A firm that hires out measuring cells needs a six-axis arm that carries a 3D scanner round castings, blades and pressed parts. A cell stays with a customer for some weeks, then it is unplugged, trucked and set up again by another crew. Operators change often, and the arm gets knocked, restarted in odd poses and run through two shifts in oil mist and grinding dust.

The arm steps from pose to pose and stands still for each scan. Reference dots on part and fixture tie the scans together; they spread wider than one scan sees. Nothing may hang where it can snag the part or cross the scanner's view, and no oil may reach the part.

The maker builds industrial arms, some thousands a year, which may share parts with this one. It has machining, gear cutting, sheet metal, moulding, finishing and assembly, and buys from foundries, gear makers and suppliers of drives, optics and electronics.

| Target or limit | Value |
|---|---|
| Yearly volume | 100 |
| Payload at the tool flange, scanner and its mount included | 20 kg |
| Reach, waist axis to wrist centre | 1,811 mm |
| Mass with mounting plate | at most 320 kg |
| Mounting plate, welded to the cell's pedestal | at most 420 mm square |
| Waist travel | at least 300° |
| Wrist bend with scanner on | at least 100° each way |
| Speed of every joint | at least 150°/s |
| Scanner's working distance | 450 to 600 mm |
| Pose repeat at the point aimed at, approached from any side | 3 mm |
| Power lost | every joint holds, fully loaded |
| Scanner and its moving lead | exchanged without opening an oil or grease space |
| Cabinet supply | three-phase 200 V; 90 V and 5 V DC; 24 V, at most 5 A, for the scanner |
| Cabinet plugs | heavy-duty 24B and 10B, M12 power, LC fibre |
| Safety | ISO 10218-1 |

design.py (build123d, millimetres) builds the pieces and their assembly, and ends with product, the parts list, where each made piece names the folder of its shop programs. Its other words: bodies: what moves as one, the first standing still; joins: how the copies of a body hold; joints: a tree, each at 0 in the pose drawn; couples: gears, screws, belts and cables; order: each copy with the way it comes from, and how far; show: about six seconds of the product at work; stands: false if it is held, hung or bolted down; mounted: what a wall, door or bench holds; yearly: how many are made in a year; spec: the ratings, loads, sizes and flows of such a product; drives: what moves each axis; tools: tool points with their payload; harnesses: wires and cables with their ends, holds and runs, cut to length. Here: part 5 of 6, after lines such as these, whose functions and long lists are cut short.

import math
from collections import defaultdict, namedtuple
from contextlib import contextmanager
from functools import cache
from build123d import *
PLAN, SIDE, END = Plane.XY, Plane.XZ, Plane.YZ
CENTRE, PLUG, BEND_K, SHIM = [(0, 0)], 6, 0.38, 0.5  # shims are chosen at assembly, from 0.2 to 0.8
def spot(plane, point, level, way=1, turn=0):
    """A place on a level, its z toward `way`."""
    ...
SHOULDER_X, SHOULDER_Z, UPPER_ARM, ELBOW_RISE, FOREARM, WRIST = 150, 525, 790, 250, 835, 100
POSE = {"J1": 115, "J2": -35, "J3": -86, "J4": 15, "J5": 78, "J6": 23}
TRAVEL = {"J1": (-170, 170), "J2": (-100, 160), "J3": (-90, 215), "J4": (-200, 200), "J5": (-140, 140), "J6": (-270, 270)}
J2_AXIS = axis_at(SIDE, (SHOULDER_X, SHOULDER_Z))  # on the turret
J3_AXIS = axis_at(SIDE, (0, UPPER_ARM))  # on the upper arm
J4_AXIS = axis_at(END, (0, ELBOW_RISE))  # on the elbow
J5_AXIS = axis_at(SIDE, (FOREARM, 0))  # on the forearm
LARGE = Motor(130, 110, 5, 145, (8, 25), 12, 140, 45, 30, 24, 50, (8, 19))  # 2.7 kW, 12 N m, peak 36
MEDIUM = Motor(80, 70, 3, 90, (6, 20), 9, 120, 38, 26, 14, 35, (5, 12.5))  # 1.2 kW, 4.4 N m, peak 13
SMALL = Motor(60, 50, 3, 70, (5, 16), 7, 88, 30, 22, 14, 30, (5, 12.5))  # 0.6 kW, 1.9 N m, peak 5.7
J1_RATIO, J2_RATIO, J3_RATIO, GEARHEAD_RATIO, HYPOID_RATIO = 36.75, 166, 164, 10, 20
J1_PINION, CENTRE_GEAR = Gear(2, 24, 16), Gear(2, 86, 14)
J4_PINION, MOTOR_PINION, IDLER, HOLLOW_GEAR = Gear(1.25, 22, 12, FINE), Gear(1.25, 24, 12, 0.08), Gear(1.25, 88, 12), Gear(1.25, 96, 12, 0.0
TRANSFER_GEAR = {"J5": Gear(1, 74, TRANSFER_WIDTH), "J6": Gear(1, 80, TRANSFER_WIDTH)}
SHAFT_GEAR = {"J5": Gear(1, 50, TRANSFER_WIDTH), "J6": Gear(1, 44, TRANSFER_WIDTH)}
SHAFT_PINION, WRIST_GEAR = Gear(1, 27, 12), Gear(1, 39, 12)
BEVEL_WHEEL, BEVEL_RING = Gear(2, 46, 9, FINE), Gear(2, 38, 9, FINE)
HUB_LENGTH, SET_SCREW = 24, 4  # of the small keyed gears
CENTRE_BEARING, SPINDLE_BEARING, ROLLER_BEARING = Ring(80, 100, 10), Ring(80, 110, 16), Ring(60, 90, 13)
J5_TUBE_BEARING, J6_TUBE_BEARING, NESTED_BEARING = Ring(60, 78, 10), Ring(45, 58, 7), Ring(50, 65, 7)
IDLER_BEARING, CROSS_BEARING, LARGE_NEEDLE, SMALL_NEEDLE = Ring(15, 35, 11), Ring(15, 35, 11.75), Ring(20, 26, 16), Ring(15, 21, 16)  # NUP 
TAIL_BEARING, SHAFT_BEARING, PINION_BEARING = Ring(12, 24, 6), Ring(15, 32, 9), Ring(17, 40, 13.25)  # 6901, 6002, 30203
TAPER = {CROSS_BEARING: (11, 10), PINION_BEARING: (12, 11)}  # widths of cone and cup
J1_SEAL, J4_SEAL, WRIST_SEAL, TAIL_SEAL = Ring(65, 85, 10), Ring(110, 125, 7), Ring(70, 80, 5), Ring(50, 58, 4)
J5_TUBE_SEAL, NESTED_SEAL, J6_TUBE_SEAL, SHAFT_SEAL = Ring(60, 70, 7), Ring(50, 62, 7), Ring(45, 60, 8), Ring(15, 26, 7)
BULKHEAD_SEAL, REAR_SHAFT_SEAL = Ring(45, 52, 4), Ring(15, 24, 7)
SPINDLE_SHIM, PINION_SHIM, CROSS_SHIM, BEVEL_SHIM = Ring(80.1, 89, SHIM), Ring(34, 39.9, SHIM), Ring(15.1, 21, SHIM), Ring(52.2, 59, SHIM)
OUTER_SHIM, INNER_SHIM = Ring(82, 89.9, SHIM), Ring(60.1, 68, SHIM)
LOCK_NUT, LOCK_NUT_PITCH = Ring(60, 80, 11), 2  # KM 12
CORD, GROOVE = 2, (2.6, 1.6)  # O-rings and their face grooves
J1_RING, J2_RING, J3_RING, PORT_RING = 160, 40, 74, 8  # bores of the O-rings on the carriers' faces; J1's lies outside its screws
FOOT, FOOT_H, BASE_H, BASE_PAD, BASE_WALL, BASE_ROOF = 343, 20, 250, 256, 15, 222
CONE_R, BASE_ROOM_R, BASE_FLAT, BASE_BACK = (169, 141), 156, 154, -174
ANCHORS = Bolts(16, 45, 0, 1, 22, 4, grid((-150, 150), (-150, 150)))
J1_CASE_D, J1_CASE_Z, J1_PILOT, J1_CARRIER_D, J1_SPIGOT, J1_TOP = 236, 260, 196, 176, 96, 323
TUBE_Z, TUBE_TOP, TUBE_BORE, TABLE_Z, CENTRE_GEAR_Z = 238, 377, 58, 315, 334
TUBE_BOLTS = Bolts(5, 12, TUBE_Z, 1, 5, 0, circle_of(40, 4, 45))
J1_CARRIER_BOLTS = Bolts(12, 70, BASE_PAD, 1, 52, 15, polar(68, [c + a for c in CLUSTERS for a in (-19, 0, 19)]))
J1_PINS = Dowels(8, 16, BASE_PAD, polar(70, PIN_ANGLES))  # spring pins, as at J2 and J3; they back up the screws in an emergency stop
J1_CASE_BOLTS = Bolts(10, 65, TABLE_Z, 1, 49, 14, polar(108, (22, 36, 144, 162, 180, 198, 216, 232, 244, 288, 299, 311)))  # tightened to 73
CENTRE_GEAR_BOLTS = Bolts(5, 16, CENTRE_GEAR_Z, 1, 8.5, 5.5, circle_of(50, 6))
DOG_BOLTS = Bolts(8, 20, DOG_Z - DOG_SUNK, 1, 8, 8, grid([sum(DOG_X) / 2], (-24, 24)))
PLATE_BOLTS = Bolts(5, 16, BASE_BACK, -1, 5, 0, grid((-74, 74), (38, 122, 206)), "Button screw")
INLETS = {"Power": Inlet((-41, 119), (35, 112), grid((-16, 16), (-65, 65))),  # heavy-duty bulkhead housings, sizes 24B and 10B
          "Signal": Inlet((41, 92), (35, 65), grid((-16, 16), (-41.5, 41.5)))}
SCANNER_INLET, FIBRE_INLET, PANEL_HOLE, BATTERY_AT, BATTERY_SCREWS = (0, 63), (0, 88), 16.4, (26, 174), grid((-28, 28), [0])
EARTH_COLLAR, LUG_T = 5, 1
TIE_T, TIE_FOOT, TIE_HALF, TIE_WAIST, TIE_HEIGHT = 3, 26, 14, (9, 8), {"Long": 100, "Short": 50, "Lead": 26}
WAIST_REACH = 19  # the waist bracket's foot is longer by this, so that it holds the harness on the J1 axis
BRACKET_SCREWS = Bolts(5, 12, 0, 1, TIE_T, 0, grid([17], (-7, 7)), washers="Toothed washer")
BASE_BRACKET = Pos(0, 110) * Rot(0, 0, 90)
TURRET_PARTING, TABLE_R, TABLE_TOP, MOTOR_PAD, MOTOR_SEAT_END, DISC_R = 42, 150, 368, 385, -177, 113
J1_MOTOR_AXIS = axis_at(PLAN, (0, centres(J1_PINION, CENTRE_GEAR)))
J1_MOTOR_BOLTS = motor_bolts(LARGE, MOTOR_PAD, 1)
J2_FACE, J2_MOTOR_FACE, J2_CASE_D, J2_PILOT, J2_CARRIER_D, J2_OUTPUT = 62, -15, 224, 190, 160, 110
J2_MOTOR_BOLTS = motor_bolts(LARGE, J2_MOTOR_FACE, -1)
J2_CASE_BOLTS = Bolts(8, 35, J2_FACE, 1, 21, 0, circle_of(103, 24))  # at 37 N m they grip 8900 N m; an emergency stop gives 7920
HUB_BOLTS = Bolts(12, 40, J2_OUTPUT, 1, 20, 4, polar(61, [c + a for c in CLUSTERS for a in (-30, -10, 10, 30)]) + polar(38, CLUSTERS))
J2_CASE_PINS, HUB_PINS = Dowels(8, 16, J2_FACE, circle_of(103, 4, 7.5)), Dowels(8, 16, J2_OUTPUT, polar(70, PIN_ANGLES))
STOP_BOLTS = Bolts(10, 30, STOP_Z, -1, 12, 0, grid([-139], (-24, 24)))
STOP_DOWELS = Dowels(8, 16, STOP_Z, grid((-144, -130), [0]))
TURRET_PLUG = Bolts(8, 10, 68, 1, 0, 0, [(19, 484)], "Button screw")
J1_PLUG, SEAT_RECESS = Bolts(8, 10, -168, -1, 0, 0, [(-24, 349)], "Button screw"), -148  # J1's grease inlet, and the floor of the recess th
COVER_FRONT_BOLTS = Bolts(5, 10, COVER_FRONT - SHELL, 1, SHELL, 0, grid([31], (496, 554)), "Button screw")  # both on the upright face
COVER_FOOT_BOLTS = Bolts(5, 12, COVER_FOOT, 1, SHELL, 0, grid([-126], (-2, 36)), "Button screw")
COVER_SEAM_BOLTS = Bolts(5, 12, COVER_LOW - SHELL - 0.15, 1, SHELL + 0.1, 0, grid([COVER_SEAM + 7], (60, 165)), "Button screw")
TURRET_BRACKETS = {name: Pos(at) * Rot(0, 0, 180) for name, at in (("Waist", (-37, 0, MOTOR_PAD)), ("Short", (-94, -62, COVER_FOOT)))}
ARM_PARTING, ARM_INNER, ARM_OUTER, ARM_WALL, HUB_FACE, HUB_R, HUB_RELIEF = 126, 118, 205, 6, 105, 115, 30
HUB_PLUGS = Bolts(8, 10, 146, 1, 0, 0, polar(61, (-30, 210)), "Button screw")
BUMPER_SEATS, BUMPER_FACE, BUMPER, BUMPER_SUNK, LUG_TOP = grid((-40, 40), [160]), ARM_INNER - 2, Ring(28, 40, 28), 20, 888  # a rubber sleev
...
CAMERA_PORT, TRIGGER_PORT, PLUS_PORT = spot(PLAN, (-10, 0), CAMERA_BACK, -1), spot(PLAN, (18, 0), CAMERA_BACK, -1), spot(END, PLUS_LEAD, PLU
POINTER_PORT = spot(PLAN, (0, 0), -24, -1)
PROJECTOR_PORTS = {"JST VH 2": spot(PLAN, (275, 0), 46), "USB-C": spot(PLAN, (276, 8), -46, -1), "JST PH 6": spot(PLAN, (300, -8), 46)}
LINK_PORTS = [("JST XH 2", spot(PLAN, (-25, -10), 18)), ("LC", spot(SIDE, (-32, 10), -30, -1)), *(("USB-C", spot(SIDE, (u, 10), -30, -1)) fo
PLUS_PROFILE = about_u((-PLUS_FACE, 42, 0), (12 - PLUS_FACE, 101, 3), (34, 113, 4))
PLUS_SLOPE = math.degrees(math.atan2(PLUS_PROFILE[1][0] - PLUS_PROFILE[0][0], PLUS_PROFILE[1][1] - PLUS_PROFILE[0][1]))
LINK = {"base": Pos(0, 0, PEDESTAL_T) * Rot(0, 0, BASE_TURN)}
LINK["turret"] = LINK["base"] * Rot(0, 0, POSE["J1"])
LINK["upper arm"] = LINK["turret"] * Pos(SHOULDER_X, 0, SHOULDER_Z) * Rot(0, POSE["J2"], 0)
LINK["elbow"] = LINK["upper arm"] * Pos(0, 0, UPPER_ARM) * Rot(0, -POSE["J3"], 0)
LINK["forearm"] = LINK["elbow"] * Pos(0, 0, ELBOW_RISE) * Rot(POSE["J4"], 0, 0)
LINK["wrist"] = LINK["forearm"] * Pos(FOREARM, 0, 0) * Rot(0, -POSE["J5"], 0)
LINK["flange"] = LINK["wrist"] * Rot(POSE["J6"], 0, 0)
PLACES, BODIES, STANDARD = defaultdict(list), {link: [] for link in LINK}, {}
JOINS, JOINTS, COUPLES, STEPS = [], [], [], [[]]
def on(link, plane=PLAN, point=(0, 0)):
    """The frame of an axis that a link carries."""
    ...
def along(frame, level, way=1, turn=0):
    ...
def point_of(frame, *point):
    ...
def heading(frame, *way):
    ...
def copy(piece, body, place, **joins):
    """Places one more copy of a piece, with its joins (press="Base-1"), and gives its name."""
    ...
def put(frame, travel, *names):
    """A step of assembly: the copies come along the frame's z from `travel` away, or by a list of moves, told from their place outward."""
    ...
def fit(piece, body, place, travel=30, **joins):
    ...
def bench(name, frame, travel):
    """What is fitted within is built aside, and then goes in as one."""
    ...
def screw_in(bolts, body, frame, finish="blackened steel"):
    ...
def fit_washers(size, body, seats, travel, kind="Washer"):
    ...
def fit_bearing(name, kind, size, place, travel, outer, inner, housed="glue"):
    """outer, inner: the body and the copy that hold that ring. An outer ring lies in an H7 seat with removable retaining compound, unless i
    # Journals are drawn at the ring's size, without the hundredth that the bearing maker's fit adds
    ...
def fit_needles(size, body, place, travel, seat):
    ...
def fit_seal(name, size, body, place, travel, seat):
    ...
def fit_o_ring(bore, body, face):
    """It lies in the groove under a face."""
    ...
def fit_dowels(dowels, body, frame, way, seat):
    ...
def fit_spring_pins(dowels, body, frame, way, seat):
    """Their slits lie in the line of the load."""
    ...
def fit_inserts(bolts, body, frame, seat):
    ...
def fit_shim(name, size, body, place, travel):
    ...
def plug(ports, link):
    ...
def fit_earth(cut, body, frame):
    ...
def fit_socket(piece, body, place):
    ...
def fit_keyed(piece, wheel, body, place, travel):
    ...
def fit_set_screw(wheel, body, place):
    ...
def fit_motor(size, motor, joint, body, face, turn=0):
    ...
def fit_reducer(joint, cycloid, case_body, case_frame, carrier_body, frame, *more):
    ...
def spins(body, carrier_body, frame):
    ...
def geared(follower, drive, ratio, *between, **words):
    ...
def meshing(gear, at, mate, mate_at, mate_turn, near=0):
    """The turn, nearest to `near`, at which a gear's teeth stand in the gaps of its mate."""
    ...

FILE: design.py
AXES = {"J1": along(on("base"), TABLE_Z - 25), "J2": along(on("turret", J2_AXIS), 0, -1), "J3": on("elbow", SIDE),
        "J4": along(on("forearm", END), LID_FACE), "J5": on("wrist", SIDE), "J6": along(on("flange", END), WRIST)}
for (joint, frame), fixed, moving in zip(AXES.items(), LINK, list(LINK)[1:]):
    JOINTS.append({"name": joint, "type": "hinge", "on": fixed, "moves": moving, "at": point_of(frame), "axis": heading(frame), "range": [end - POSE[joint] for end in TRAVEL[joint]]})


# ================================================================ order of assembly
def build_base():
    axis = on("base")
    fit("Pedestal plate", "base", axis)
    with bench("base", axis, 30):
        fit("Base", "base", axis)
        fit("Trunk bush", "base", along(axis, BASE_ROOF, -1), press="Base-1")
        fit_earth(ROOF_EARTH, "base", axis)
        plug(BASE_PORT, "base")
    screw_in(ANCHORS, "base", axis)
    fit("Stop dog", "base", axis)
    screw_in(DOG_BOLTS, "base", axis)
    fit("Cable tube", "base", axis)
    screw_in(TUBE_BOLTS, "base", axis)
    fit_spring_pins(J1_PINS, "base", axis, 1, "Base-1")
    with bench("J1 reducer", axis, 140):
        fit_reducer("J1", J1_CYCLOID, "turret", on("turret"), "base", axis, copy("J1 reducer input", "J1 centre gear", axis))
        fit_o_ring(J1_PILOT, "turret", along(axis, TABLE_Z))
        fit_o_ring(J1_RING, "base", along(axis, BASE_PAD, -1))
    screw_in(J1_CARRIER_BOLTS, "base", axis)
    fit("Centre gear", "J1 centre gear", axis, 60)
    screw_in(CENTRE_GEAR_BOLTS, "J1 centre gear", axis)
    fit_bearing("Centre bearing", "thin section ball", CENTRE_BEARING, along(axis, CENTRE_GEAR_TOP), 40, ("turret", "Turret-1"), ("J1 centre gear", "Centre gear-1"))
    spins("J1 centre gear", "turret", along(axis, CENTRE_GEAR_TOP))
    geared("J1 centre gear", "J1", -J1_RATIO, "J1 reducer input-1", "J1 reducer carrier-1", unit=True)


def build_connector_plate():
    """It is wired in front of the base's window, and then screwed on."""
    plate = along(on("base", END), BASE_BACK - PLATE_BOLTS.grip)
    with bench("connector plate", plate, -120):
        fit("Connector plate", "base", plate)
        for piece, at, screws in (*((f"{name} inlet", inlet.at, inlet.screws) for name, inlet in INLETS.items()), ("Battery box", BATTERY_AT, BATTERY_SCREWS)):
            fit(piece, "base", plate * spot(PLAN, at, 0, -1))
            screw_in(panel_bolts(screws), "base", plate * spot(PLAN, at, 0, -1))
        for piece, at in (("Scanner inlet", SCANNER_INLET), ("Fibre inlet", FIBRE_INLET)):
            fit_socket(piece, "base", plate * Pos(*at))
        fit_earth(BASE_EARTH, "base", plate)
        fit("Long tie bracket", "base", plate * BASE_BRACKET * Pos(0, 0, PLATE_BOLTS.grip))
        screw_in(BRACKET_SCREWS._replace(length=TIE_T + PLATE_BOLTS.grip), "base", plate * BASE_BRACKET * Pos(0, 0, PLATE_BOLTS.grip))
    screw_in(PLATE_BOLTS, "base", on("base", END))


def build_turret():
    axis, j1_motor, j2 = on("turret"), on("turret", J1_MOTOR_AXIS), on("turret", J2_AXIS)
    with bench("turret", axis, 130):
        fit("Turret", "turret", axis)
        fit_seal("J1 seal", J1_SEAL, "turret", along(axis, J1_BEARING_TOP + 3 + J1_SEAL.width, -1), 70, "Turret-1")
        fit_dowels(STOP_DOWELS, "turret", axis, -1, "Turret-1")
        fit("Stop block", "turret", axis, -30)
        screw_in(STOP_BOLTS, "turret", axis)
        for bolts in (TURRET_PLUG, J1_PLUG):
            screw_in(bolts, "turret", on("turret", SIDE))
        plug(TURRET_PORTS, "turret")
        fit_earth(TURRET_EARTH, "turret", axis)
    screw_in(J1_CASE_BOLTS, "turret", axis)
    fit("Trunk bush", "base", along(on("base"), TUBE_TOP), press="Cable tube-1")
    for name, place in TURRET_BRACKETS.items():
        fit(f"{name} tie bracket", "turret", axis * place)
        screw_in(BRACKET_SCREWS, "turret", axis * place)
    turn = meshing(J1_PINION, tuple(J1_MOTOR_AXIS.origin)[:2], CENTRE_GEAR, (0, 0), -POSE["J1"])
    with bench("J1 motor", j1_motor, 70):
        fit_motor("Large", LARGE, "J1", "turret", along(j1_motor, MOTOR_PAD, -1, -90), -90 - turn)
        fit_keyed("J1 pinion", J1_PINION_WHEEL, "J1 rotor", along(j1_motor, CENTRE_GEAR_Z - 1, 1, turn), -50)
    screw_in(J1_MOTOR_BOLTS, "turret", j1_motor)
    geared("J1 rotor", "J1 centre gear", CENTRE_GEAR.teeth / J1_PINION.teeth, "J1 pinion-1", "Centre gear-1")
    fit_spring_pins(J2_CASE_PINS, "turret", j2, 1, "Turret-1")
    with bench("J2 reducer", j2, 80):
        fit_reducer("J2", J2_CYCLOID, "turret", j2, "upper arm", on("upper arm", SIDE))
        fit_o_ring(J2_PILOT, "turret", along(j2, J2_FACE, -1))
        for bore, at in ((J2_RING, (0, 0)), *((PORT_RING, p) for p in HUB_PLUGS.points)):
            fit_o_ring(bore, "upper arm", along(on("upper arm", SIDE, at), J2_OUTPUT))
    screw_in(J2_CASE_BOLTS, "turret", j2)
    with bench("J2 motor", j2, -90):
        fit_motor("Large", LARGE, "J2", "turret", along(j2, J2_MOTOR_FACE, 1, -90), 90 - POSE["J2"])
        fit("J2 reducer input", "J2 rotor", on("upper arm", SIDE), 50)
        screw_in(J2_INPUT_BOLT, "J2 rotor", j2)
    screw_in(J2_MOTOR_BOLTS, "turret", j2)
    geared("J2 rotor", "J2", -J2_RATIO, "J2 reducer input-1", "J2 reducer carrier-1", unit=True)


def build_upper_arm():
    side, j3, elbow = on("upper arm", SIDE), on("upper arm", J3_AXIS), on("elbow", SIDE)
    with bench("upper arm", side, 60):
        fit("Upper arm", "upper arm", on("upper arm"))
        fit_spring_pins(HUB_PINS, "upper arm", side, -1, "Upper arm-1")
        fit("Stop pin", "upper arm", side * Pos(*BUMPER_SEATS[0]), -30)  # the front seat stays empty
        screw_in(BUMPER_BOLT, "upper arm", side, "zinc steel")
        fit("Bumper", "upper arm", side * spot(PLAN, BUMPER_SEATS[0], BUMPER_FACE, -1), glue="Stop pin-1")
        screw_in(HUB_PLUGS, "upper arm", side)
        plug(ARM_PORT, "upper arm")
        fit_earth(ARM_EARTH, "upper arm", on("upper arm"))
    screw_in(HUB_BOLTS, "upper arm", side)
    with bench("J3 reducer", j3, -40):
        fit_reducer("J3", J3_CYCLOID, "upper arm", j3, "elbow", elbow)
        fit_o_ring(J3_PILOT, "upper arm", along(j3, J3_FACE))
        fit_o_ring(J3_RING, "elbow", along(elbow, J3_OUTPUT, -1))
    screw_in(J3_CASE_BOLTS, "upper arm", j3)
    with bench("elbow housing", elbow, -40):
        fit("Elbow housing", "elbow", on("elbow"))
        fit_dowels(ELBOW_DOWELS, "elbow", elbow, -1, "Elbow housing-1")
        fit_spring_pins(J3_PINS, "elbow", elbow, 1, "Elbow housing-1")
        plug(ELBOW_PORT, "elbow")
        fit_earth(ELBOW_EARTH, "elbow", on("elbow"))
    screw_in(J3_CARRIER_BOLTS, "elbow", elbow)
    with bench("J3 motor", elbow, -95):
        fit_motor("Medium", MEDIUM, "J3", "elbow", along(elbow, ELBOW_FACE, 1, -90), 90)
        fit("J3 reducer input", "J3 rotor", elbow, 35)
        screw_in(J3_INPUT_BOLT, "J3 rotor", elbow)
    screw_in(J3_MOTOR_BOLTS, "elbow", elbow)
    fit("Cable guard", "elbow", along(elbow, ELBOW_FACE - GUARD_BOLTS.grip), -20)
    screw_in(GUARD_BOLTS, "elbow", elbow)
    fit("Lead tie bracket", "elbow", on("elbow") * ELBOW_BRACKET)
    screw_in(BRACKET_SCREWS, "elbow", on("elbow") * ELBOW_BRACKET)
    geared("J3 rotor", "J3", -J3_RATIO, "J3 reducer input-1", "J3 reducer carrier-1", unit=True)


def build_forearm():
    """The two drive tubes, the spindle and the gearbox are threaded on from behind."""
    axis, box = on("forearm", END), on("elbow", END)
    fit("Forearm", "forearm", on("forearm"))
    plug(FOREARM_PORTS, "forearm")
    fit_o_ring(SPINDLE_SPIGOT, "forearm", along(axis, FOREARM_BACK, -1))
    fit_seal("Bulkhead seal", BULKHEAD_SEAL, "forearm", along(axis, BULKHEAD_SEAL_SEAT, -1), 200, "Forearm-1")
    with bench("J6 tube", axis, -200):
        fit("J6 tube", "J6 tube", axis)
        fit("J6 transfer gear", "J6 tube", along(axis, TRANSFER_PLANE["J6"], 1, TRANSFER_TURN["J6"]), press="J6 tube-1")
        fit_bearing("J6 tube bearing", "sealed thin section ball", J6_TUBE_BEARING, along(axis, BULKHEAD[0] + 1), 20, ("forearm", "Forearm-1"), ("J6 tube", "J6 tube-1"))
        fit_bearing("Nested bearing", "sealed thin section ball", NESTED_BEARING, along(axis, TRANSFER_PLANE["J5"] + NESTED_BEARING_AT), -290, ("J5 tube", "J5 transfer gear-1"), ("J6 tube", "J6 tube-1"))
    with bench("J5 tube", axis, -290):
        fit("J5 tube", "J5 tube", axis)
        fit("J5 transfer gear", "J5 tube", along(axis, TRANSFER_PLANE["J5"], 1, TRANSFER_TURN["J5"]), press="J5 tube-1")
        fit_seal("Nested seal", NESTED_SEAL, "J5 tube", along(axis, TRANSFER_PLANE["J5"] + NESTED_SEAL_AT + NESTED_SEAL.width, -1), -20, "J5 transfer gear-1")
        fit_bearing("J5 tube bearing", "sealed thin section ball", J5_TUBE_BEARING, along(axis, SPINDLE_END - J5_TUBE_BEARING.width), -90, ("forearm", None), ("J5 tube", "J5 tube-1"))
    with bench("spindle", axis, -130):
        fit("Spindle", "forearm", axis)
        fit_seal("J5 tube seal", J5_TUBE_SEAL, "forearm", along(axis, SPINDLE_SEAL_AT + J5_TUBE_SEAL.width, -1), -25, "Spindle-1")
        # The J5 tube's outer ring floats in the spindle, and this washer takes up what the lengths from there to the bulkhead scatter.
        fit("J5 wave washer", "forearm", along(axis, J5_WAVE_SEAT))
    screw_in(SPINDLE_BOLTS, "forearm", axis)
    with bench("gearbox lid", axis, -125):
        fit("Gearbox lid", "elbow", on("elbow"))
        for level, travel in ((LID_FACE, -20), (SPINDLE_SHOULDER - SPINDLE_BEARING.width, 30)):
            fit_bearing("Spindle bearing", "angular contact ball", SPINDLE_BEARING, along(axis, level), travel, ("elbow", "Gearbox lid-1"), ("forearm", "Spindle-1"))
        fit_seal("J4 seal", J4_SEAL, "elbow", along(axis, LID_FRONT, -1), -20, "Gearbox lid-1")
        fit_dowels(LID_DOWELS, "elbow", box, -1, "Gearbox lid-1")
        plug(GEARBOX_PORTS, "elbow")
    fit_shim("Spindle shim", SPINDLE_SHIM, "forearm", along(axis, LID_FACE - SHIM), -80)
    fit("J4 gear", "forearm", axis, -80)
    fit_dowels(J4_GEAR_DOWEL, "forearm", axis, -1, "Spindle-1")
    screw_in(J4_GEAR_BOLTS, "forearm", axis)
    # These gears go on at 170 C and the bearing behind them at 80 C: they slide up to their shoulders by hand, and no press bears on the tubes.
    for joint in ("J5", "J6"):
        fit(f"{joint} tube gear", f"{joint} tube", along(axis, GEAR_PLANE[joint]), -60, press=f"{joint} tube-1")
        spins(f"{joint} tube", "forearm", along(axis, TRANSFER_PLANE[joint]))
    # The rear outer ring floats in the case, and the wave washer behind it preloads both bearings of the tube.
    fit_bearing("J6 tube bearing", "sealed thin section ball", J6_TUBE_BEARING, along(axis, GEAR_FLOOR - J6_TUBE_BEARING.width), -30, ("elbow", None), ("J6 tube", "J6 tube-1"))
    with bench("gearbox", box, -90):
        build_gearbox()
    screw_in(LID_BOLTS, "elbow", box)
    screw_in(LID_TIE_BOLTS, "elbow", box)
    fit_seal("J6 tube seal", J6_TUBE_SEAL, "elbow", along(on("elbow", J4_AXIS), GEARBOX_WELL), -40, "Gearbox case-1")
    fit("Gearbox plate", "elbow", along(box, GEARBOX_BACK - BACK_PLATE_BOLTS.grip), -10)
    screw_in(BACK_PLATE_BOLTS, "elbow", box)
    fit("Cable liner", "forearm", axis, 480, glue="Forearm-1")
    for level, way in zip(LINER, (-1, 1)):
        fit("Liner bush", "forearm", along(axis, level, way), 50, press="Cable liner-1")
    for n, (joint, at) in enumerate(zip(SHAFT_Z, SHAFTS), 1):
        body, shaft, name, way = f"{joint} shaft", along(on("forearm", END, at), 0, 1, SHAFT_TURN[joint]), f"Drive shaft-{n}", 1 if joint == "J5" else -1
        gear = along(shaft, TRANSFER_PLANE["J5"] + HUB_LENGTH * (way < 0), way)
        wheel = put(axis, [(at[0] / 20, at[1] / 20, 0), THROUGH_WINDOW], copy("J5 shaft gear" if joint == "J5" else "Shaft gear", body, gear))
        with bench(body, shaft, 210):
            fit("Drive shaft", body, shaft)
            fit_seal("Rear shaft seal", REAR_SHAFT_SEAL, "forearm", along(shaft, BULKHEAD[1], -1), 60, "Forearm-1")  # it goes on back first, and a fork presses it home through the window
            fit_bearing("Tail bearing", "sealed deep groove ball", TAIL_BEARING, along(shaft, BULKHEAD[0] + 2), -45, ("forearm", "Forearm-1"), (body, name))
            fit_bearing("Shaft bearing", "sealed deep groove ball", SHAFT_BEARING, along(shaft, FOREARM_FRONT - SHAFT_BEARING.width), 55, ("forearm", "Forearm-1"), (body, name))
            fit("Key", body, shaft * spot(END, (0, SHAFT_KEYS[0]), 3.5), 10, press=name)
        fit_set_screw(SHAFT_WHEEL[joint], body, gear)
        spins(body, "forearm", along(shaft, FOREARM_FRONT))
        geared(f"{joint} tube", body, -SHAFT_GEAR[joint].teeth / TRANSFER_GEAR[joint].teeth, f"{joint} transfer gear-1", wheel)
    with bench("gear plate", axis, 50):
        fit("Gear plate", "forearm", on("forearm"))
        fit_dowels(FOREARM_DOWELS, "forearm", axis, -1, "Gear plate-1")
        screw_in(SEAM_SCREWS, "forearm", axis)
        plug(WRIST_PORTS, "forearm")
        for at in SHAFTS:
            fit_seal("Shaft seal", SHAFT_SEAL, "forearm", axis * Pos(*at, GEAR_POCKET_FLOOR - SHAFT_SEAL.width), 60, "Gear plate-1")
    screw_in(GEAR_PLATE_BOLTS, "forearm", axis)
    for n, (joint, at) in enumerate(zip(SHAFT_Z, SHAFTS), 1):
        shaft = along(on("forearm", END, at), 0, 1, SHAFT_TURN[joint])
        put(shaft, [(4, 0, 0), (0, 0, 40)], copy("Key", f"{joint} shaft", shaft * spot(END, (0, SHAFT_KEYS[1]), 3.5), press=f"Drive shaft-{n}"))
        fit("Shaft pinion", f"{joint} shaft", along(shaft, WRIST_MESH[1], -1), -45, press=f"Drive shaft-{n}")
    with bench("wrist", axis, 45):
        build_wrist()
    screw_in(WRIST_OUTER_BOLTS, "forearm", axis)
    screw_in(WRIST_INNER_BOLTS, "forearm", axis)
    put(on("forearm", SIDE), 30, copy("Forearm cover", "forearm", on("forearm")))
    screw_in(SIDE_COVER_BOLTS, "forearm", on("forearm", SIDE))
    build_wrist_motors()

def build_gearbox():
    """The case goes on with its idlers free to turn, so that they find the gaps of the hollow gears."""
    stud, journal = on("elbow", END, STUD_AT), on("elbow", END, IDLER_AT)
    fit("Gearbox case", "elbow", on("elbow"))
    fit("Wave washer", "elbow", along(on("elbow", J4_AXIS), WAVE_SEAT), 70)
    fit_o_ring(STUD_ENDS[0], "elbow", along(stud, GEAR_FLOOR))
    fit("Idler stud", "elbow", stud, 80)
    fit("Nut M10", "elbow", *fit_washers(STUD_NUT, "elbow", [along(stud, MOTOR_WALL, -1)], 25))
    for joint, level in GEAR_PLANE.items():
        with bench(f"{joint} idler", journal, 60):
            idler = fit("Idler", f"{joint} idler", along(journal, level, 1, IDLER_TURN))
            fit_bearing("Idler bearing", "NUP 202 C3 cylindrical roller", IDLER_BEARING, along(journal, level + 1), 20, (f"{joint} idler", idler), ("elbow", "Idler stud-1"), "press")
        fit("Idler spacer", "elbow", along(journal, level + IDLER.width), 50)
        spins(f"{joint} idler", "elbow", along(journal, level))
        geared(f"{joint} idler", "J4" if joint == "J4" else f"{joint} tube", -HOLLOW_GEAR.teeth / IDLER.teeth, idler, "J4 gear-1" if joint == "J4" else f"{joint} tube gear-1")


def build_pinion_cap():
    axis = on("elbow", END, CAP_AT)
    with bench("pinion cap", axis, 25):
        fit("Pinion cap", "elbow", axis)
        fit_needles(LARGE_NEEDLE, "elbow", along(on("elbow", END, MOTOR_AT["J4"]), LID_FACE), -20, "Pinion cap-1")
        fit_o_ring(CAP_RING, "elbow", along(axis, (sum(CAP_GROOVE) - GROOVE[1]) / 2, -1))
    screw_in(CAP_BOLTS, "elbow", axis)


def build_wrist_motors():
    """The pinion that reaches furthest goes in first, through the idlers that are still free."""
    for joint, idler in (("J4", "Idler-3"), ("J5", "Idler-2"), ("J6", "Idler-1")):
        motor, level, turn = on("elbow", END, MOTOR_AT[joint]), GEAR_PLANE[joint], meshing(PINION[joint], MOTOR_AT[joint], IDLER, IDLER_AT, IDLER_TURN)
        with bench(f"{joint} motor", motor, -80):
            if joint == "J4":
                fit_motor("Small", SMALL, joint, "elbow", along(motor, MOTOR_WALL - GEARHEAD))
                put(motor, 40, copy("Gearhead case", "elbow", along(motor, MOTOR_WALL)), copy("Gearhead output", "J4 pinion", along(motor, MOTOR_WALL, 1, turn)),
                    copy("Gearhead input", "J4 rotor", along(motor, MOTOR_WALL), press="Small motor rotor-1"))  # a clamping hub holds it
                fit_o_ring(SMALL.pilot, "elbow", along(motor, MOTOR_WALL))
                pinion = fit("J4 pinion", "J4 pinion", along(motor, 0, 1, turn))
                screw_in(J4_PINION_BOLTS, "J4 pinion", along(motor, MOTOR_WALL, 1, turn))
                spins("J4 pinion", "elbow", along(motor, level))
                geared("J4 rotor", "J4 pinion", GEARHEAD_RATIO, "Gearhead input-1", "Gearhead output-1", unit=True)
            else:
                fit_motor("Small", SMALL, joint, "elbow", along(motor, MOTOR_WALL), turn)
                pinion = fit("J5 motor pinion" if joint == "J5" else "Motor pinion", f"{joint} rotor", along(motor, 0, 1, turn))
                screw_in(PINION_BOLT[joint], f"{joint} rotor", motor)
        if joint == "J4":
            build_pinion_cap()
        screw_in(GEARHEAD_BOLTS if joint == "J4" else WRIST_MOTOR_BOLTS, "elbow", motor)
        geared("J4 pinion" if joint == "J4" else f"{joint} rotor", f"{joint} idler", -IDLER.teeth / PINION[joint].teeth, pinion, idler)


def build_tilting_housing():
    side, front, flange = on("wrist", SIDE), on("wrist", END), on("flange", END)
    fit("Tilting housing", "wrist", on("wrist"))
    fit_seal("Tail seal", TAIL_SEAL, "wrist", along(front, TAIL_SEAL_AT), 60, "Tilting housing-1")
    fit("Wrist bush", "wrist", along(front, TILT_BACK - 3.5, -1), 100, press="Tilting housing-1")
    fit_shim("Outer shim", OUTER_SHIM, "wrist", along(front, J6_BEARING_BACK - SHIM), 20)
    with bench("tool flange", front, 60):
        fit("Tool flange", "flange", flange)
        with bench("J6 bearing ring", front, -65):
            fit("J6 bearing ring", "wrist", front)
            fit_seal("Wrist seal", WRIST_SEAL, "wrist", along(front, TILT_FRONT + 6, -1), -15, "J6 bearing ring-1")
        fit_bearing("Wrist bearing", "crossed roller", ROLLER_BEARING, along(front, J6_BEARING_BACK), -60, ("wrist", "Tilting housing-1"), ("flange", "Tool flange-1"))
        fit("Lock nut", "flange", along(flange, J6_BEARING_BACK - LOCK_NUT.width), -45)
        fit_shim("Bevel shim", BEVEL_SHIM, "flange", along(flange, RING_GEAR_STOP - SHIM), -40)
        fit("Bevel ring", "flange", front, -40, press="Tool flange-1")
    screw_in(J6_RING_BOLTS, "wrist", front)
    fit_dowels(J5_HUB_DOWEL, "wrist", side, 1, "Tilting housing-1")
    with bench("J5 hub", side, 40):
        seats = ("wrist", "J5 hub-1"), ("J6 cross shaft", "Bevel wheel-1")
        fit("J5 hub", "wrist", side)
        with bench("cross shaft", side, -75):
            fit("Bevel wheel", "J6 cross shaft", along(side, 0, 1, BEVEL_TURN))
            fit_shim("Cross shim", CROSS_SHIM, "J6 cross shaft", along(side, TILT_FACE + 1 - SHIM), 70)
            fit_bearing("Cross bearing", "taper roller", CROSS_BEARING, along(side, TILT_FACE + 1 + CROSS_BEARING.width, -1), -70, *seats)
            fit_shim("Cross spacer", CROSS_SPACER, "J6 cross shaft", along(side, TILT_FACE + 1 + TAPER[CROSS_BEARING][0]), 60)
        fit_bearing("Cross bearing", "taper roller", CROSS_BEARING, along(side, J5_WHEEL_BOLTS.level - CROSS_BEARING.width), 50, *seats)
        fit_shim("Cross shim", CROSS_SHIM, "J6 cross shaft", along(side, J5_WHEEL_BOLTS.level), 50)
    screw_in(J5_HUB_BOLTS, "wrist", side)
    spins("J6 cross shaft", "wrist", along(side, WRIST_INNER))
    geared("J6 cross shaft", "J6", -BEVEL_RING.teeth / BEVEL_WHEEL.teeth, "Bevel wheel-1", "Bevel ring-1")


def build_wrist():
    axis, j5, side = on("forearm", END), on("forearm", J5_AXIS), on("wrist", SIDE)
    fit("Wrist body", "forearm", on("forearm"))
    fit_dowels(WRIST_DOWELS, "forearm", axis, -1, "Wrist body-1")
    for at, pair in zip(PINIONS, HYPOID.values()):
        fit_needles(pair.needle, "forearm", axis * Pos(*at, PINION_STOP - pair.needle.width), -150, "Wrist body-1")
    fit_shim("Outer shim", OUTER_SHIM, "forearm", along(j5, J5_WHEEL_FACE - SHIM), -30)  # it sets the J5 wheel into its pinion
    fit_bearing("Wrist bearing", "crossed roller", ROLLER_BEARING, along(j5, WRIST_INNER), -30, ("forearm", "Wrist body-1"), ("wrist", "J5 hub-1"))
    fit_shim("Outer shim", OUTER_SHIM, "forearm", along(j5, WRIST_INNER - SHIM), -30)
    with bench("J5 bearing ring", j5, -20):
        fit("J5 bearing ring", "forearm", j5)
        fit_seal("Wrist seal", WRIST_SEAL, "forearm", along(j5, WRIST_INNER - 6), -15, "J5 bearing ring-1")
    screw_in(J5_RING_BOLTS, "forearm", j5)
    with bench("tilting housing", side, -70):
        build_tilting_housing()
    fit_dowels(J5_WHEEL_DOWEL, "wrist", side, 1, "J5 hub-1")
    fit_shim("Inner shim", INNER_SHIM, "wrist", along(side, J5_WHEEL_FACE - SHIM), 50)
    fit("J5 hypoid wheel", "wrist", side, 50)
    screw_in(J5_WHEEL_BOLTS, "wrist", side)
    stems = {joint: along(on("forearm", END, at), 0, 1, STEM_TURN[joint]) for joint, at in zip(HYPOID, PINIONS)}
    for joint, stem in stems.items():
        with bench(f"{joint} pinion", stem, [(0, 0, -3 * HYPOID_LEAD), (0, 0, -170)]):
            name = fit(f"{joint} hypoid pinion", f"{joint} pinion", stem)
            for way in (-1, 1):
                fit_bearing("Pinion bearing", "taper roller", PINION_BEARING, along(stem, PINION_CONES - way * PINION_BEARING.width, way), -70 * way, ("forearm", "Wrist body-1"), (f"{joint} pinion", name))
        STEPS[-1][-1].update(lead=-HYPOID_LEAD, at=point_of(stem))  # it is screwed in over the last three turns
        fit_shim("Pinion shim", PINION_SHIM, "forearm", along(stem, WRIST_BACK), -45)
        spins(f"{joint} pinion", "forearm", along(stem, PINION_CONES))
        geared(f"{joint} pinion", "J5" if joint == "J5" else "J6 cross shaft", -HYPOID[joint].way * HYPOID_RATIO, name, f"{joint} hypoid wheel-1")
    fit("Bearing retainer", "forearm", along(axis, WRIST_BACK - RETAINER_BOLTS.grip), -45)
    screw_in(RETAINER_BOLTS, "forearm", axis)
    for n, (joint, stem) in enumerate(stems.items(), 1):
        fit("Wrist gear", f"{joint} pinion", along(stem, WRIST_MESH[0]), -45)
        fit("Nut M10", f"{joint} pinion", along(stem, WRIST_MESH[0], -1))
        geared(f"{joint} shaft", f"{joint} pinion", -WRIST_GEAR.teeth / SHAFT_PINION.teeth, f"Shaft pinion-{n}", f"Wrist gear-{n}")
    fit("J6 hypoid wheel", "J6 cross shaft", along(side, 0, 1, BEVEL_TURN), 50)
    fit("Wheel washer", "J6 cross shaft", along(side, J6_WHEEL_BACK))
    screw_in(J6_WHEEL_BOLT, "J6 cross shaft", side)
    fit_o_ring(WRIST_ROOM, "forearm", along(j5, WRIST_SEAT))
    fit("Wrist cover", "forearm", j5)
    screw_in(WRIST_COVER_BOLTS, "forearm", j5)
    screw_in(WRIST_PLUG, "forearm", j5)


def build_scanner():
    here, up, optics = on("flange"), on("flange", END), on("flange", OPTICS)
    cameras = [on("flange", camera_axis(side)) for side in (1, -1)]
    fit_dowels(TOOL_DOWEL, "flange", up, 1, "Tool flange-1")
    with bench("cradle", up, 30):
        fit("Cradle", "flange", here)
        fit("Adapter", "flange", up, -20)
        screw_in(ADAPTER_BOLTS, "flange", up)
    screw_in(TOOL_BOLTS, "flange", up)
    put(up, 30, copy("Cable bush", "flange", here, press="Cradle-1"))
    with bench("scanner", up, 30):
        fit("Scanner frame", "flange", here)
        with bench("optics", optics, -170):
            fit_dowels(BEAM_DOWELS, "flange", optics, 1, fit("Scanner back", "flange", here))
            for piece, at in BACK_SOCKETS.items():
                fit_socket(piece, "flange", optics * Pos(*at, BACK_SEAT))
            for piece, at, bolts in zip(("Scanner board", "Image link"), (BOARD_AT, LINK_AT), MODULE_BOLTS):
                fit(piece, "flange", optics * Pos(*at, BEAM_BACK))
                screw_in(bolts, "flange", optics)
            with bench("beam", optics, 40):
                fit("Optical beam", "flange", here)
                put(up, -20, *[copy("Insulator", "flange", up * Pos(*p, PROJECTOR_BOLTS.level)) for p in PROJECTOR_BOLTS.points])
                put(up, -20, copy("Projector", "flange", here), *[copy("Camera", "flange", at) for at in cameras], *[copy("Fan", "flange", up * spot(PLAN, at, BEAM_FACE, -1)) for at in FANS])
                for bolts in (PROJECTOR_BOLTS, CAMERA_BOLTS, FAN_BOLTS):
                    screw_in(bolts, "flange", up)
                fit("Fan", "flange", optics * spot(PLAN, COOLER_AT, PROJECTOR_BACK, -1, 90))
                screw_in(COOLER_BOLTS, "flange", optics)
            screw_in(BEAM_BOLTS, "flange", optics)
        screw_in(BACK_BOLTS, "flange", optics)
        with bench("photogrammetry camera", up, 20):
            face = on("flange", SIDE, (PLUS_MID, 0)) * Pos(0, 0, PLUS_FACE)
            slopes = [face * Rot(0, 0, turn) * Pos(0, PLUS_PROFILE[0][1]) * Rot(-PLUS_SLOPE, 0, 0) for turn in (0, 180)]
            put(up, 20, copy("Plus camera", "flange", here), copy("Plus lens", "flange", face), copy("Plus glass", "flange", along(face, -14)),
                *[copy("Narrow flash", "flange", slope * Pos(0, 1)) for slope in slopes], *[copy("Square flash", "flange", slope * Pos(u, 22)) for slope in slopes for u in (-14, 14)])
            put(up, -20, copy("Camera bracket", "flange", here))
            screw_in(PLUS_BOLTS, "flange", up)
        screw_in(BRACKET_BOLTS, "flange", up)
    screw_in(CRADLE_BOLTS, "flange", up)
    with bench("scanner front", optics, 60):  # it is held off on the pointers' spare lead while they are plugged
        fit("Scanner front", "flange", here)
        for side in (1, -1):
            fit("Pointer", "flange", along(on("flange", aimed(side * POINTER_Z)), POINTER_SEAT), glue="Scanner front-1")
    for bolts in (FRONT_BOLTS, WEB_SCREWS, COLLAR_SCREWS):
        screw_in(bolts, "flange", optics)
    for n, (kind, at) in enumerate((*(("Camera", at) for at in cameras), ("Projector", along(optics, SCANNER_FACE))), 1):
        with bench(f"lens {n}", at, 70):
            lens = put(at, 70, copy(f"{kind} lens", "flange", at), copy(f"{kind} glass", "flange", along(at, LENS_FRONT[kind] - 16)))
            fit(f"{kind} hood", "flange", at, 60, glue=lens)


def build_covers():
    side = on("upper arm", SIDE)
    put(side, 20, *[copy("Clamp spacer", "upper arm", side * Pos(*p, ARM_OUTER)) for p in CLAMP_BOLTS.points])
    put(side, 20, *[copy(piece, "upper arm", side * Pos(0, z, ARM_OUTER + CLAMP_STAND) * Rot(0, 0, 90 - 90 * way)) for piece, (z, way) in CLAMP_STARTS.items()])
    screw_in(CLAMP_BOLTS, "upper arm", side)
    fit("Cable cover", "upper arm", along(side, ARM_OUTER), 50)
    screw_in(DUCT_BOLTS, "upper arm", side)
    with bench("elbow cover", on("elbow"), [(0, 45, 0), (0, 0, -200)]):
        fit_inserts(ELBOW_SEAM_BOLTS, "elbow", on("elbow", SIDE), fit("Elbow cover", "elbow", on("elbow")))
    screw_in(ELBOW_TAB_BOLT, "elbow", on("elbow", SIDE))
    fit("Elbow lid", "elbow", on("elbow") * ELBOW_LID_AT, [(0, 0, LID_TAB[1] + 3), (0, -120, 0)])
    for tab in LID_TABS:
        screw_in(ELBOW_LID_BOLT, "elbow", on("elbow") * ELBOW_LID_AT * tab * END.location, "zinc steel")
    with bench("wrist motor cover", on("elbow"), [(-46, 0, 0), (0, 0, 140)]):
        fit_inserts(ELBOW_COVER_BOLTS, "elbow", on("elbow", SIDE), fit("Wrist motor cover", "elbow", on("elbow")))
    screw_in(ELBOW_COVER_BOLTS, "elbow", on("elbow", SIDE))
    screw_in(ELBOW_SEAM_BOLTS, "elbow", on("elbow", SIDE))
    with bench("shoulder cover", on("turret"), [(0, 0, 230), (0, 260, 0)]):
        fit_inserts(COVER_SEAM_BOLTS, "turret", on("turret"), fit("Shoulder cover", "turret", on("turret")))
    screw_in(COVER_FOOT_BOLTS, "turret", on("turret"))
    put(on("turret", END), 70, copy("Shoulder front cover", "turret", on("turret")))
    screw_in(COVER_FRONT_BOLTS, "turret", on("turret", END), "zinc steel")
    screw_in(COVER_SEAM_BOLTS, "turret", on("turret"))


BEVEL_TURN, THROUGH_WINDOW = 180 / BEVEL_WHEEL.teeth, (-70, 0, 0)
IDLER_TURN = meshing(IDLER, IDLER_AT, HOLLOW_GEAR, (0, ELBOW_RISE), POSE["J4"])
STEM_TURN = {"J5": 90 - HYPOID_RATIO * POSE["J5"], "J6": 90 + HYPOID_RATIO * (POSE["J5"] + BEVEL_TURN)}
SHAFT_TURN = {joint: meshing(SHAFT_PINION, at, WRIST_GEAR, stem, STEM_TURN[joint], -math.copysign(90, at[1])) for joint, at, stem in zip(SHAFT_Z, SHAFTS, PINIONS)}
TRANSFER_TURN = {joint: meshing(TRANSFER_GEAR[joint], (0, 0), SHAFT_GEAR[joint], at, SHAFT_TURN[joint]) for joint, at in zip(SHAFT_Z, SHAFTS)}
build_base()
build_turret()
build_upper_arm()
with bench("forearm", on("elbow", SIDE), -200):
    build_forearm()
screw_in(GEARBOX_BOLTS, "elbow", on("elbow", SIDE))
build_scanner()
build_connector_plate()
build_covers()


# ================================================================ wiring
# Rails, all from the controller's cabinet, which holds the six-axis amplifier and the two-channel stop circuit:
#   motors, three-phase 200 V, one amplifier channel each: J1 and J2 13 A, J3 6 A, J4 to J6 3 A, for seconds three times that; each channel limits its own current; power inlet
#   earth, one core to each motor, and one wire each to the studs on connector plate, base, turret, upper arm and elbow; power inlet
#   brakes, 90 V DC, 0.3 A each, one output each; a stop button or the door switch cuts motors and brakes alike, so the brakes fall in; power inlet
#   encoders, 5 V, 0.2 A each, with one serial pair each to the amplifier; signal inlet. The battery box gives them 6 V while the cabinet is off.
#   scanner, 24 V, 3.7 A; scanner inlet to a plug pair at the elbow, and by the wrist lead to the socket in the scanner's back; the fibre goes the same way.
#   The scanner board fuses it for projector, image link and three fans, and makes 5 V for the pointers, which burn only while the projector's aiming contact is closed.
#   The image link feeds and reads the three cameras and steers the projector by USB. The projector triggers both measuring cameras with each pattern.
SERVOS = {  # motor, copy, plugs for power and encoder, wire section, amps
    "J1": ("Large", LARGE, 1, "M23 6", "M12 8", 4, 13), "J2": ("Large", LARGE, 2, "M23 6", "M12 8", 4, 13), "J3": ("Medium", MEDIUM, 1, "M17 6", "M12 8", 1, 6),
    **{joint: ("Small", SMALL, n, "Mini-Fit 2x3", "Micro-Fit 2x4", 0.75, 3) for joint, n in (("J4", 1), ("J5", 2), ("J6", 3))}}
TRUNK_R, BUNDLE_R, DUCT_LEVEL = 18, 15, ARM_OUTER + 17
SOCKET_MOUTH, SOCKET_TAIL = spot(PLAN, (0, 0), 16), spot(PLAN, (0, 0), -14, -1)
# By stud: how its lug is turned, its pin at the power inlet (41 and 42 are the frame's earth terminals), and the wire's section.
EARTHS = {"base": (180, 41, 4), "turret": (180, 37, 2.5), "arm": (-90, 38, 2.5), "elbow": (90, 39, 2.5), "plate": (0, 42, 4)}
ELBOW_PAIRS = {"lead supply": ("M12 power 4", (-56, -38, -14)), "lead fibre": ("LC", (-50, -21, -24))}  # where the wrist lead is plugged into the arm's harness


def led(link, *points):
    return [point_of(LINK[link], *p) for p in points]


def hold(frame, point, way, **words):
    return {"at": point_of(frame, *point), "along": heading(frame, *way), **words}


def end(name, by, mouth, **words):
    """A lead's end on a copy; mouth is a place in that piece."""
    piece, n = name.rsplit("-", 1)
    place = PLACES[piece][int(n) - 1] * mouth
    return {"on": name, "by": by, "at": point_of(place), "out": heading(place), "row": heading(place, 1, 0, 0), **words}


def covered(*via, cover="braid"):
    return {"via": list(via), "cover": cover}


def header(n):
    return {"board": "Scanner board-1", "ref": f"J{n}", "keyed": "by its label"}


def pair(volts, start, finish, size, amps):
    return [[net, f"{start}.{pin}", f"{finish}.{pin}", f"{size} {colour}", amps] for pin, net, colour in ((1, volts, "red"), (2, "POINTERS" if volts == "+5V" else "GND", "black"))]


def cores(joint, offset, first, rows):
    """A cable's cores from rows of (net, colour, amps); its pins at the inlet lie `offset` above those at the motor."""
    return [[f"{joint} {net}", str(offset + pin), str(pin), colour, amps] for pin, (net, colour, amps) in enumerate(rows, first)]


def inline(name, way, other):
    by, at = ELBOW_PAIRS[name]
    return {"body": "elbow", "by": by, "at": point_of(LINK["elbow"], *at), "out": heading(LINK["elbow"], 0, 0, way), "row": heading(LINK["elbow"], 1, 0, 0), "mates": f"{other}.{name}"}


def fibre(start, finish, d=3):
    return {"kind": "grey fibre robot cable", "d": d, "from": start, "to": finish}


def scanner_supply(start, finish):
    return pair("+24V_IN", start, finish, "1 mm2 flex", 3.7)

def arm_harness():
    base, turret, arm, elbow = (LINK[link] for link in ("base", "turret", "upper arm", "elbow"))
    ends = {
        **{name.lower(): {**end(f"{name} inlet-1", f"heavy-duty {pins}", spot(PLAN, (0, 0), -12, -1)), "on": "Connector plate-1", "drawn": f"{name} inlet-1", "amps": amps, "fitted_in_place": True,
                          "keyed": "by its size"}
           for name, pins, amps in (("Power", 42, 16), ("Signal", 42, 10))},  # pins 1 to 8 of the power inlet, for J1 and J2, are 40 A contacts
        "supply": end("Scanner inlet-2", "solder", SOCKET_TAIL, pitch=5), "fibre": end("Fibre inlet-2", "LC", SOCKET_TAIL), **{name: inline(name, -1, "Wrist lead") for name in ELBOW_PAIRS},
        "battery": end("Battery box-1", "solder", spot(PLAN, (0, 0), -8, -1), pitch=5),
        **{f"{name} earth": end(f"Earth stud-{n}", "ring M5", Rot(0, 0, turn) * spot(END, (0, EARTH_COLLAR), 0, turn=90)) for n, (name, (turn, *_)) in enumerate(EARTHS.items(), 1)},
        "backup": hold(base, (-128, 34, 150), (-0.5, 0, 1), by="splice")}
    wires = [[net, f"battery.{pin}", f"backup.{pin}", f"AWG24 flex {colour}", 0.01] for pin, net, colour in ((1, "+6V", "red"), (2, "0V backup", "blue"))]
    wires += scanner_supply("supply", "lead supply")
    cables = [fibre("fibre", "lead fibre")]
    for k, (joint, (size, motor, n, power, signal, section, amps)) in enumerate(SERVOS.items()):
        angled = {"J1": {"exit": [0, 0, -1]}, "J2": {"exit": heading(turret, 0, -1, 0)}, "J4": {"exit": heading(elbow, 0, 0, -1)}}.get(joint, {})
        for name, part, by, mouth in zip((joint, f"{joint}e"), ("brake", "encoder"), (power, signal), motor_sockets(motor)):
            ends[name] = end(f"{size} motor {part}-{n}", by, mouth, keyed="by its label", **angled)
        phases = cores(joint, 4 * k, 1, (("U", "red", amps), ("V", "white", amps), ("W", "black", amps), ("PE", "green-yellow", 0)))
        if motor is LARGE:  # single cores, which bear the waist's twist better than a cable of this section
            wires += [[net, f"power.{a}", f"{joint}.{b}", f"{section} mm2 flex 600 V {colour}", load] for net, a, b, colour, load in phases]
        else:
            cables.append({"kind": f"4x{section} robot cable", "d": 7.5, "from": "power", "to": joint, "cores": phases})
        cables += [
            {"kind": "2x0.5 robot cable", "d": 5.5, "from": "power", "to": joint, "cores": cores(joint, 20 + 2 * k, 5, (("brake+", "brown", 0.3), ("brake-", "grey", 0.3)))},
            {"kind": "4x0.14 screened robot cable", "d": 4.4, "from": "signal", "to": f"{joint}e", "cores": cores(joint, 4 * k, 1, (
                ("+5V", "red", 0.2), ("0V", "black", 0.2), ("data+", "white", 0.02), ("data-", "green", 0.02)))}]
        wires += [[net, splice, f"{joint}e.{pin}", kind, 0.001] for pin, (net, _, splice, kind, _) in enumerate(wires[:2], 5)]
    wires += [["PE", f"power.{pin}", f"{name} earth.1", f"{section} mm2 flex green-yellow", 0] for name, (_, pin, section) in EARTHS.items()]
    long, short, low = TIE_HEIGHT.values()
    holds = {
        "base": hold(PLACES["Long tie bracket"][0], (-TRUNK_R, 0, long), (0, 0, 1), tie="Long tie bracket-1"),
        "waist": hold(turret * TURRET_BRACKETS["Waist"], (-TRUNK_R - WAIST_REACH, 0, short), (0, 0, 1), tie="Waist tie bracket-1"),
        "turret": hold(turret * TURRET_BRACKETS["Short"], (-BUNDLE_R, 0, short), (0, 0.8, -0.6), tie="Short tie bracket-1"),
        **{f"clamp {n}": hold(arm, (0, -DUCT_LEVEL - 4 * (way > 0), z + way * CLAMP_TIES[1]), (-0.4 * (way > 0), 0, 1), tie=f"{piece}-1", after=f"{piece}-1")
           for n, (piece, (z, way)) in enumerate(CLAMP_STARTS.items(), 1)},
        **{f"duct {n}": hold(arm, (0, -DUCT_LEVEL, z), (0, 0, 1), tie="Cable cover-1", after="Bent clamp plate-1") for n, z in enumerate(DUCT_TIES, 1)},  # pulled tight from outside once the cover is on
        **{f"guard {n}": hold(elbow, (x, BUNDLE_R + GUARD_BOLTS.grip - ELBOW_FACE, z), (-1, 0, -math.tan(math.radians(slope))), tie="Cable guard-1")
           for n, (x, z), slope in zip((1, 2), GUARD_TIES, GUARD_SLOPES)},
        "low fork": hold(elbow, (60, -22, -72), (-1, 0.3, -0.5)), "high fork": hold(elbow, (-74, 10, 8), (0, 0, 1))}
    runs = [
        *[[name, length, "base"] for name, length in (("power", 113), ("signal", 110), ("supply", 130), ("backup", 95))], ["battery", 60, "backup"],
        ["fibre", 285, *led("base", (-102, 4, 80), (-82, 9, 50), (-110, 14, 20), (-142, 14, 50), (-118, 8, 86)), "base"],  # a service loop
        ["power", 120, *led("base", (-135, -36, 135), (-148, -12, 153)), "plate earth"], ["power", 185, *led("base", (-128, -40, 160), (-120, -14, 205)), "base earth"],
        covered("base", 810, *led("base", (-10, -45, 60), (60, -60, 50), (105, 0, 55), (65, 60, 80), (12, 35, 140), (0, 0, 215), (0, 0, 330)), "waist"),  # a slack turn in the base takes up J1's twist
        covered("waist", 110, "J1"), covered("waist", 160, "J1e"), ["waist", 270, *led("turret", (0, 22, 490), (62, 38, 560), (85, 30, 602)), "turret earth"],
        *[covered("waist", length, *led("turret", (0, 14, 478), (45, 28, 455), (90, 32, 422), (130, 50, 418)), name) for name, length in (("J2", 348), ("J2e", 384))],
        covered("waist", 160, *led("turret", (-30, 14, 478), (-62, 0, 474)), "turret"),
        covered("turret", 600, *led("turret", (-84, -120, 388), (-62, -165, 357), (-15, -190, 331), (32, -205, 323), (92, -218, 346), (135, -226, 410), (148, -228, 482)), "clamp 1"),
        covered("clamp 1", 163, "duct 1", 310, "duct 2", 166, "clamp 2"), ["duct 1", 75, "arm earth"],
        covered("clamp 2", 845, *led("elbow", (-58, -222, 15), (-92, -216, 52), (-79, -210, 95), (-24, -200, 130), (68, -190, 137), (156, -170, 135), (227, -140, 122), (280, -86, 66), (277, -38, 15)),
                "guard 1"),
        covered("guard 1", 77, "guard 2", 85, "low fork", 197, *led("elbow", (-5, -10, -78), (-52, 2, -48)), "high fork"),
        *[["low fork", length, *led("elbow", (20, 35, -118)), name] for name, length in (("J3", 180), ("J3e", 202))],
        *[["high fork", length, name] for name, length in (("J4", 88), ("J4e", 108), ("J5", 190), ("J5e", 215), ("J6", 86), ("J6e", 110))], ["low fork", 85, "elbow earth"],
        *[["low fork", length, *led("elbow", (0, -32, -96), (-44, -30, -88)), name] for name, length in zip(ELBOW_PAIRS, (150, 155))]]
    return {"name": "Arm", "after": "@scanner", "ends": ends, "holds": holds, "runs": runs, "wires": wires, "cables": cables}


def wrist_lead():
    """The stretch that J4, J5 and J6 twist and bend is a wear part, with plugs at both ends. Its loose cores and the thin fibre slide and turn over the wrist bush."""
    sockets = {"supply": end("Scanner inlet-1", "M12 power 4", SOCKET_MOUTH, after="@scanner"), "fibre": end("Fibre inlet-1", "LC", SOCKET_MOUTH, after="@scanner")}
    holds = {"lead tie": hold(LINK["elbow"] * ELBOW_BRACKET, (-4, 0, TIE_HEIGHT["Lead"]), (0, -1, 0), tie="Lead tie bracket-1"),
             "bush": hold(LINK["flange"], (SCANNER_FLOOR - CHANNEL / 2, sum(BUSH) / 2, 0), (0, 1, 0), by="Cable bush-1")}
    runs = [
        ["lead supply", 65, "lead tie"], ["lead fibre", 75, "lead tie"],
        covered("lead tie", 1235, *led("elbow", (-52, -20, 165), (-52, -8, 238), (-8, 0, 272), (52, 0, 264), (LINER[0], 0, ELBOW_RISE)), *led("forearm", (FOREARM_FRONT, 0, 0), (FOREARM - 50, 0, -14)),
                *led("flange", (TILT_BACK, 0, 0), (150, -12, 0), (185, 8, 0)), "bush", cover="grey braid"),
        covered("bush", 170, *led("flange", (196, 120, -8), (215, 150, -32)), "supply"), covered("bush", 270, *led("flange", (186, 125, 6), (208, 172, -4), (238, 140, -19)), "fibre")]
    return {"name": "Wrist lead", "after": "Cable bush-1", "ends": {**{name: inline(name, 1, "Arm") for name in ELBOW_PAIRS}, **sockets}, "holds": holds, "runs": runs,
            "wires": scanner_supply("lead supply", "supply"), "cables": [fibre("lead fibre", "fibre", 1.6)]}


def scanner_harnesses():
    """The optics are wired in the open, before they go into the frame. The added camera and the front are plugged on spare lead, before they are screwed down."""
    flange, fan = LINK["flange"], spot(END, (0, 7), FAN[0] / 2)

    def tape(point, way):
        return hold(flange, point, way, by="tape", on="Scanner frame-1", after="@optics")

    def spare(side):
        return [240, *led("flange", (234, -62, side * 190), (238, -94, side * 206), (252, -62, side * 226), (270, -32, side * 214), (286, -60, side * 226))]

    def lead(name, start, finish, way, **contents):
        return {"name": name, "after": "@beam", "ends": {"a": start, "b": finish}, "runs": [["a", *way, "b"]], **contents}

    def usb(name, mouth, port, *way):
        return lead(f"{name} USB", end(name, "USB-C", mouth), end("Image link-1", *LINK_PORTS[port]), way, cables=[{"kind": "USB cable", "d": 3.5, "from": "a", "to": "b", "amps": 1.5}])

    far = {"link": (3, "+24V", "AWG22", 0.9), "fan": (5, "+24V_FAN", "AWG26", 0.1), "pointer": (7, "+5V", "AWG26", 0.03)}
    rim = {side: tape((215, -20, side * 195), (0, -1, 0)) for side in (1, -1)}
    return [
        lead("Scanner supply", end("Scanner inlet-1", "solder", SOCKET_TAIL, pitch=5), header(1), [265, *led("flange", (220, 24, -20), (234, 10, 140))], wires=scanner_supply("a", "b")),
        lead("Scanner fibre", end("Fibre inlet-1", "LC", SOCKET_TAIL), end("Image link-1", *LINK_PORTS[1]), [285, *led("flange", (238, -24, -50), (246, 14, -88))], cables=[fibre("a", "b")]),
        lead("Projector fan", header(8), end("Fan-3", "lead", spot(END, (0, 3), FAN[0] / 2)), [195], wires=pair("+24V_FAN", "a", "b", "AWG26", 0.1)),
        {"name": "Trigger", "after": "@beam",
         "ends": {"projector": end("Projector-1", "JST PH 6", PROJECTOR_PORTS["JST PH 6"]), "board": header(9), **{f"camera {n}": end(f"Camera-{n}", "JST PH 2", TRIGGER_PORT) for n in (1, 2)}},
         "runs": [covered("projector", *way, cover="twisted") for way in ((115, "camera 1"), (300, *led("flange", (318, 30, 58), (321, 46, 0), (318, 30, -60)), "camera 2"), (205, "board"))],
         "wires": [[net, f"projector.{2 * k + pin}", f"{name}.{pin}", f"AWG26 {colour}", 0.01]
                   for k, (name, nets) in enumerate({"camera 1": ("TRIGGER", "TRIGGER 0V"), "camera 2": ("TRIGGER", "TRIGGER 0V"), "board": ("AIM", "AIM_FEED")}.items())
                   for pin, net, colour in zip((1, 2), nets, ("white", "brown"))]},
        lead("Projector supply", header(2), end("Projector-1", "JST VH 2", PROJECTOR_PORTS["JST VH 2"]), [150], wires=pair("+24V", "a", "b", "AWG18", 2.5)),
        lead("Near fan", header(4), end("Fan-2", "lead", fan), [80], wires=pair("+24V_FAN", "a", "b", "AWG26", 0.1)),
        lead("Near pointer", header(6), end("Pointer-1", "JST PH 2", POINTER_PORT, keyed="by its label"), [120, "rim", *spare(1)], holds={"rim": rim[1]}, wires=pair("+5V", "a", "b", "AWG26", 0.03)),
        {"name": "Far end", "after": "@beam",
         "ends": {"link": end("Image link-1", *LINK_PORTS[0]), "fan": end("Fan-1", "lead", fan), "pointer": end("Pointer-2", "JST PH 2", POINTER_PORT, keyed="by its label"), **{f"J{n}": header(n) for n, *_ in far.values()}},
         "holds": {"near": tape((221, -36, 95), (0, 0, -1)), "far": tape((221, -36, -95), (0, 0, -1)), "rim": rim[-1]},
         "runs": [["J3", 150, "near"], ["J5", 160, "near"], ["J7", 170, "near"], covered("near", 195, "far", cover="sleeve"), ["far", 155, "link"], ["far", 175, "fan"],
                  ["far", 125, *led("flange", (226, -6, -160)), "rim", *spare(-1), "pointer"]],
         "wires": [wire for name, (n, net, size, amps) in far.items() for wire in pair(net, f"J{n}", name, size, amps)]},
        usb("Camera-2", CAMERA_PORT, 2, 150, *led("flange", (262, 20, -135), (250, 18, -100))), usb("Projector-1", PROJECTOR_PORTS["USB-C"], 3, 95),
        usb("Camera-1", CAMERA_PORT, 4, 345, *led("flange", (285, 45, 115), (311, 45, 40), (311, 45, -40))),
        {**usb("Plus camera-1", PLUS_PORT, 5, 420, *led("flange", (325, 18, 76), (268, 14, 82), (258, 44, 84), (296, 54, 66), (319, 54, 36), (319, 55, -50))), "after": "@optics"}]


HARNESSES = [arm_harness(), wrist_lead(), *scanner_harnesses()]
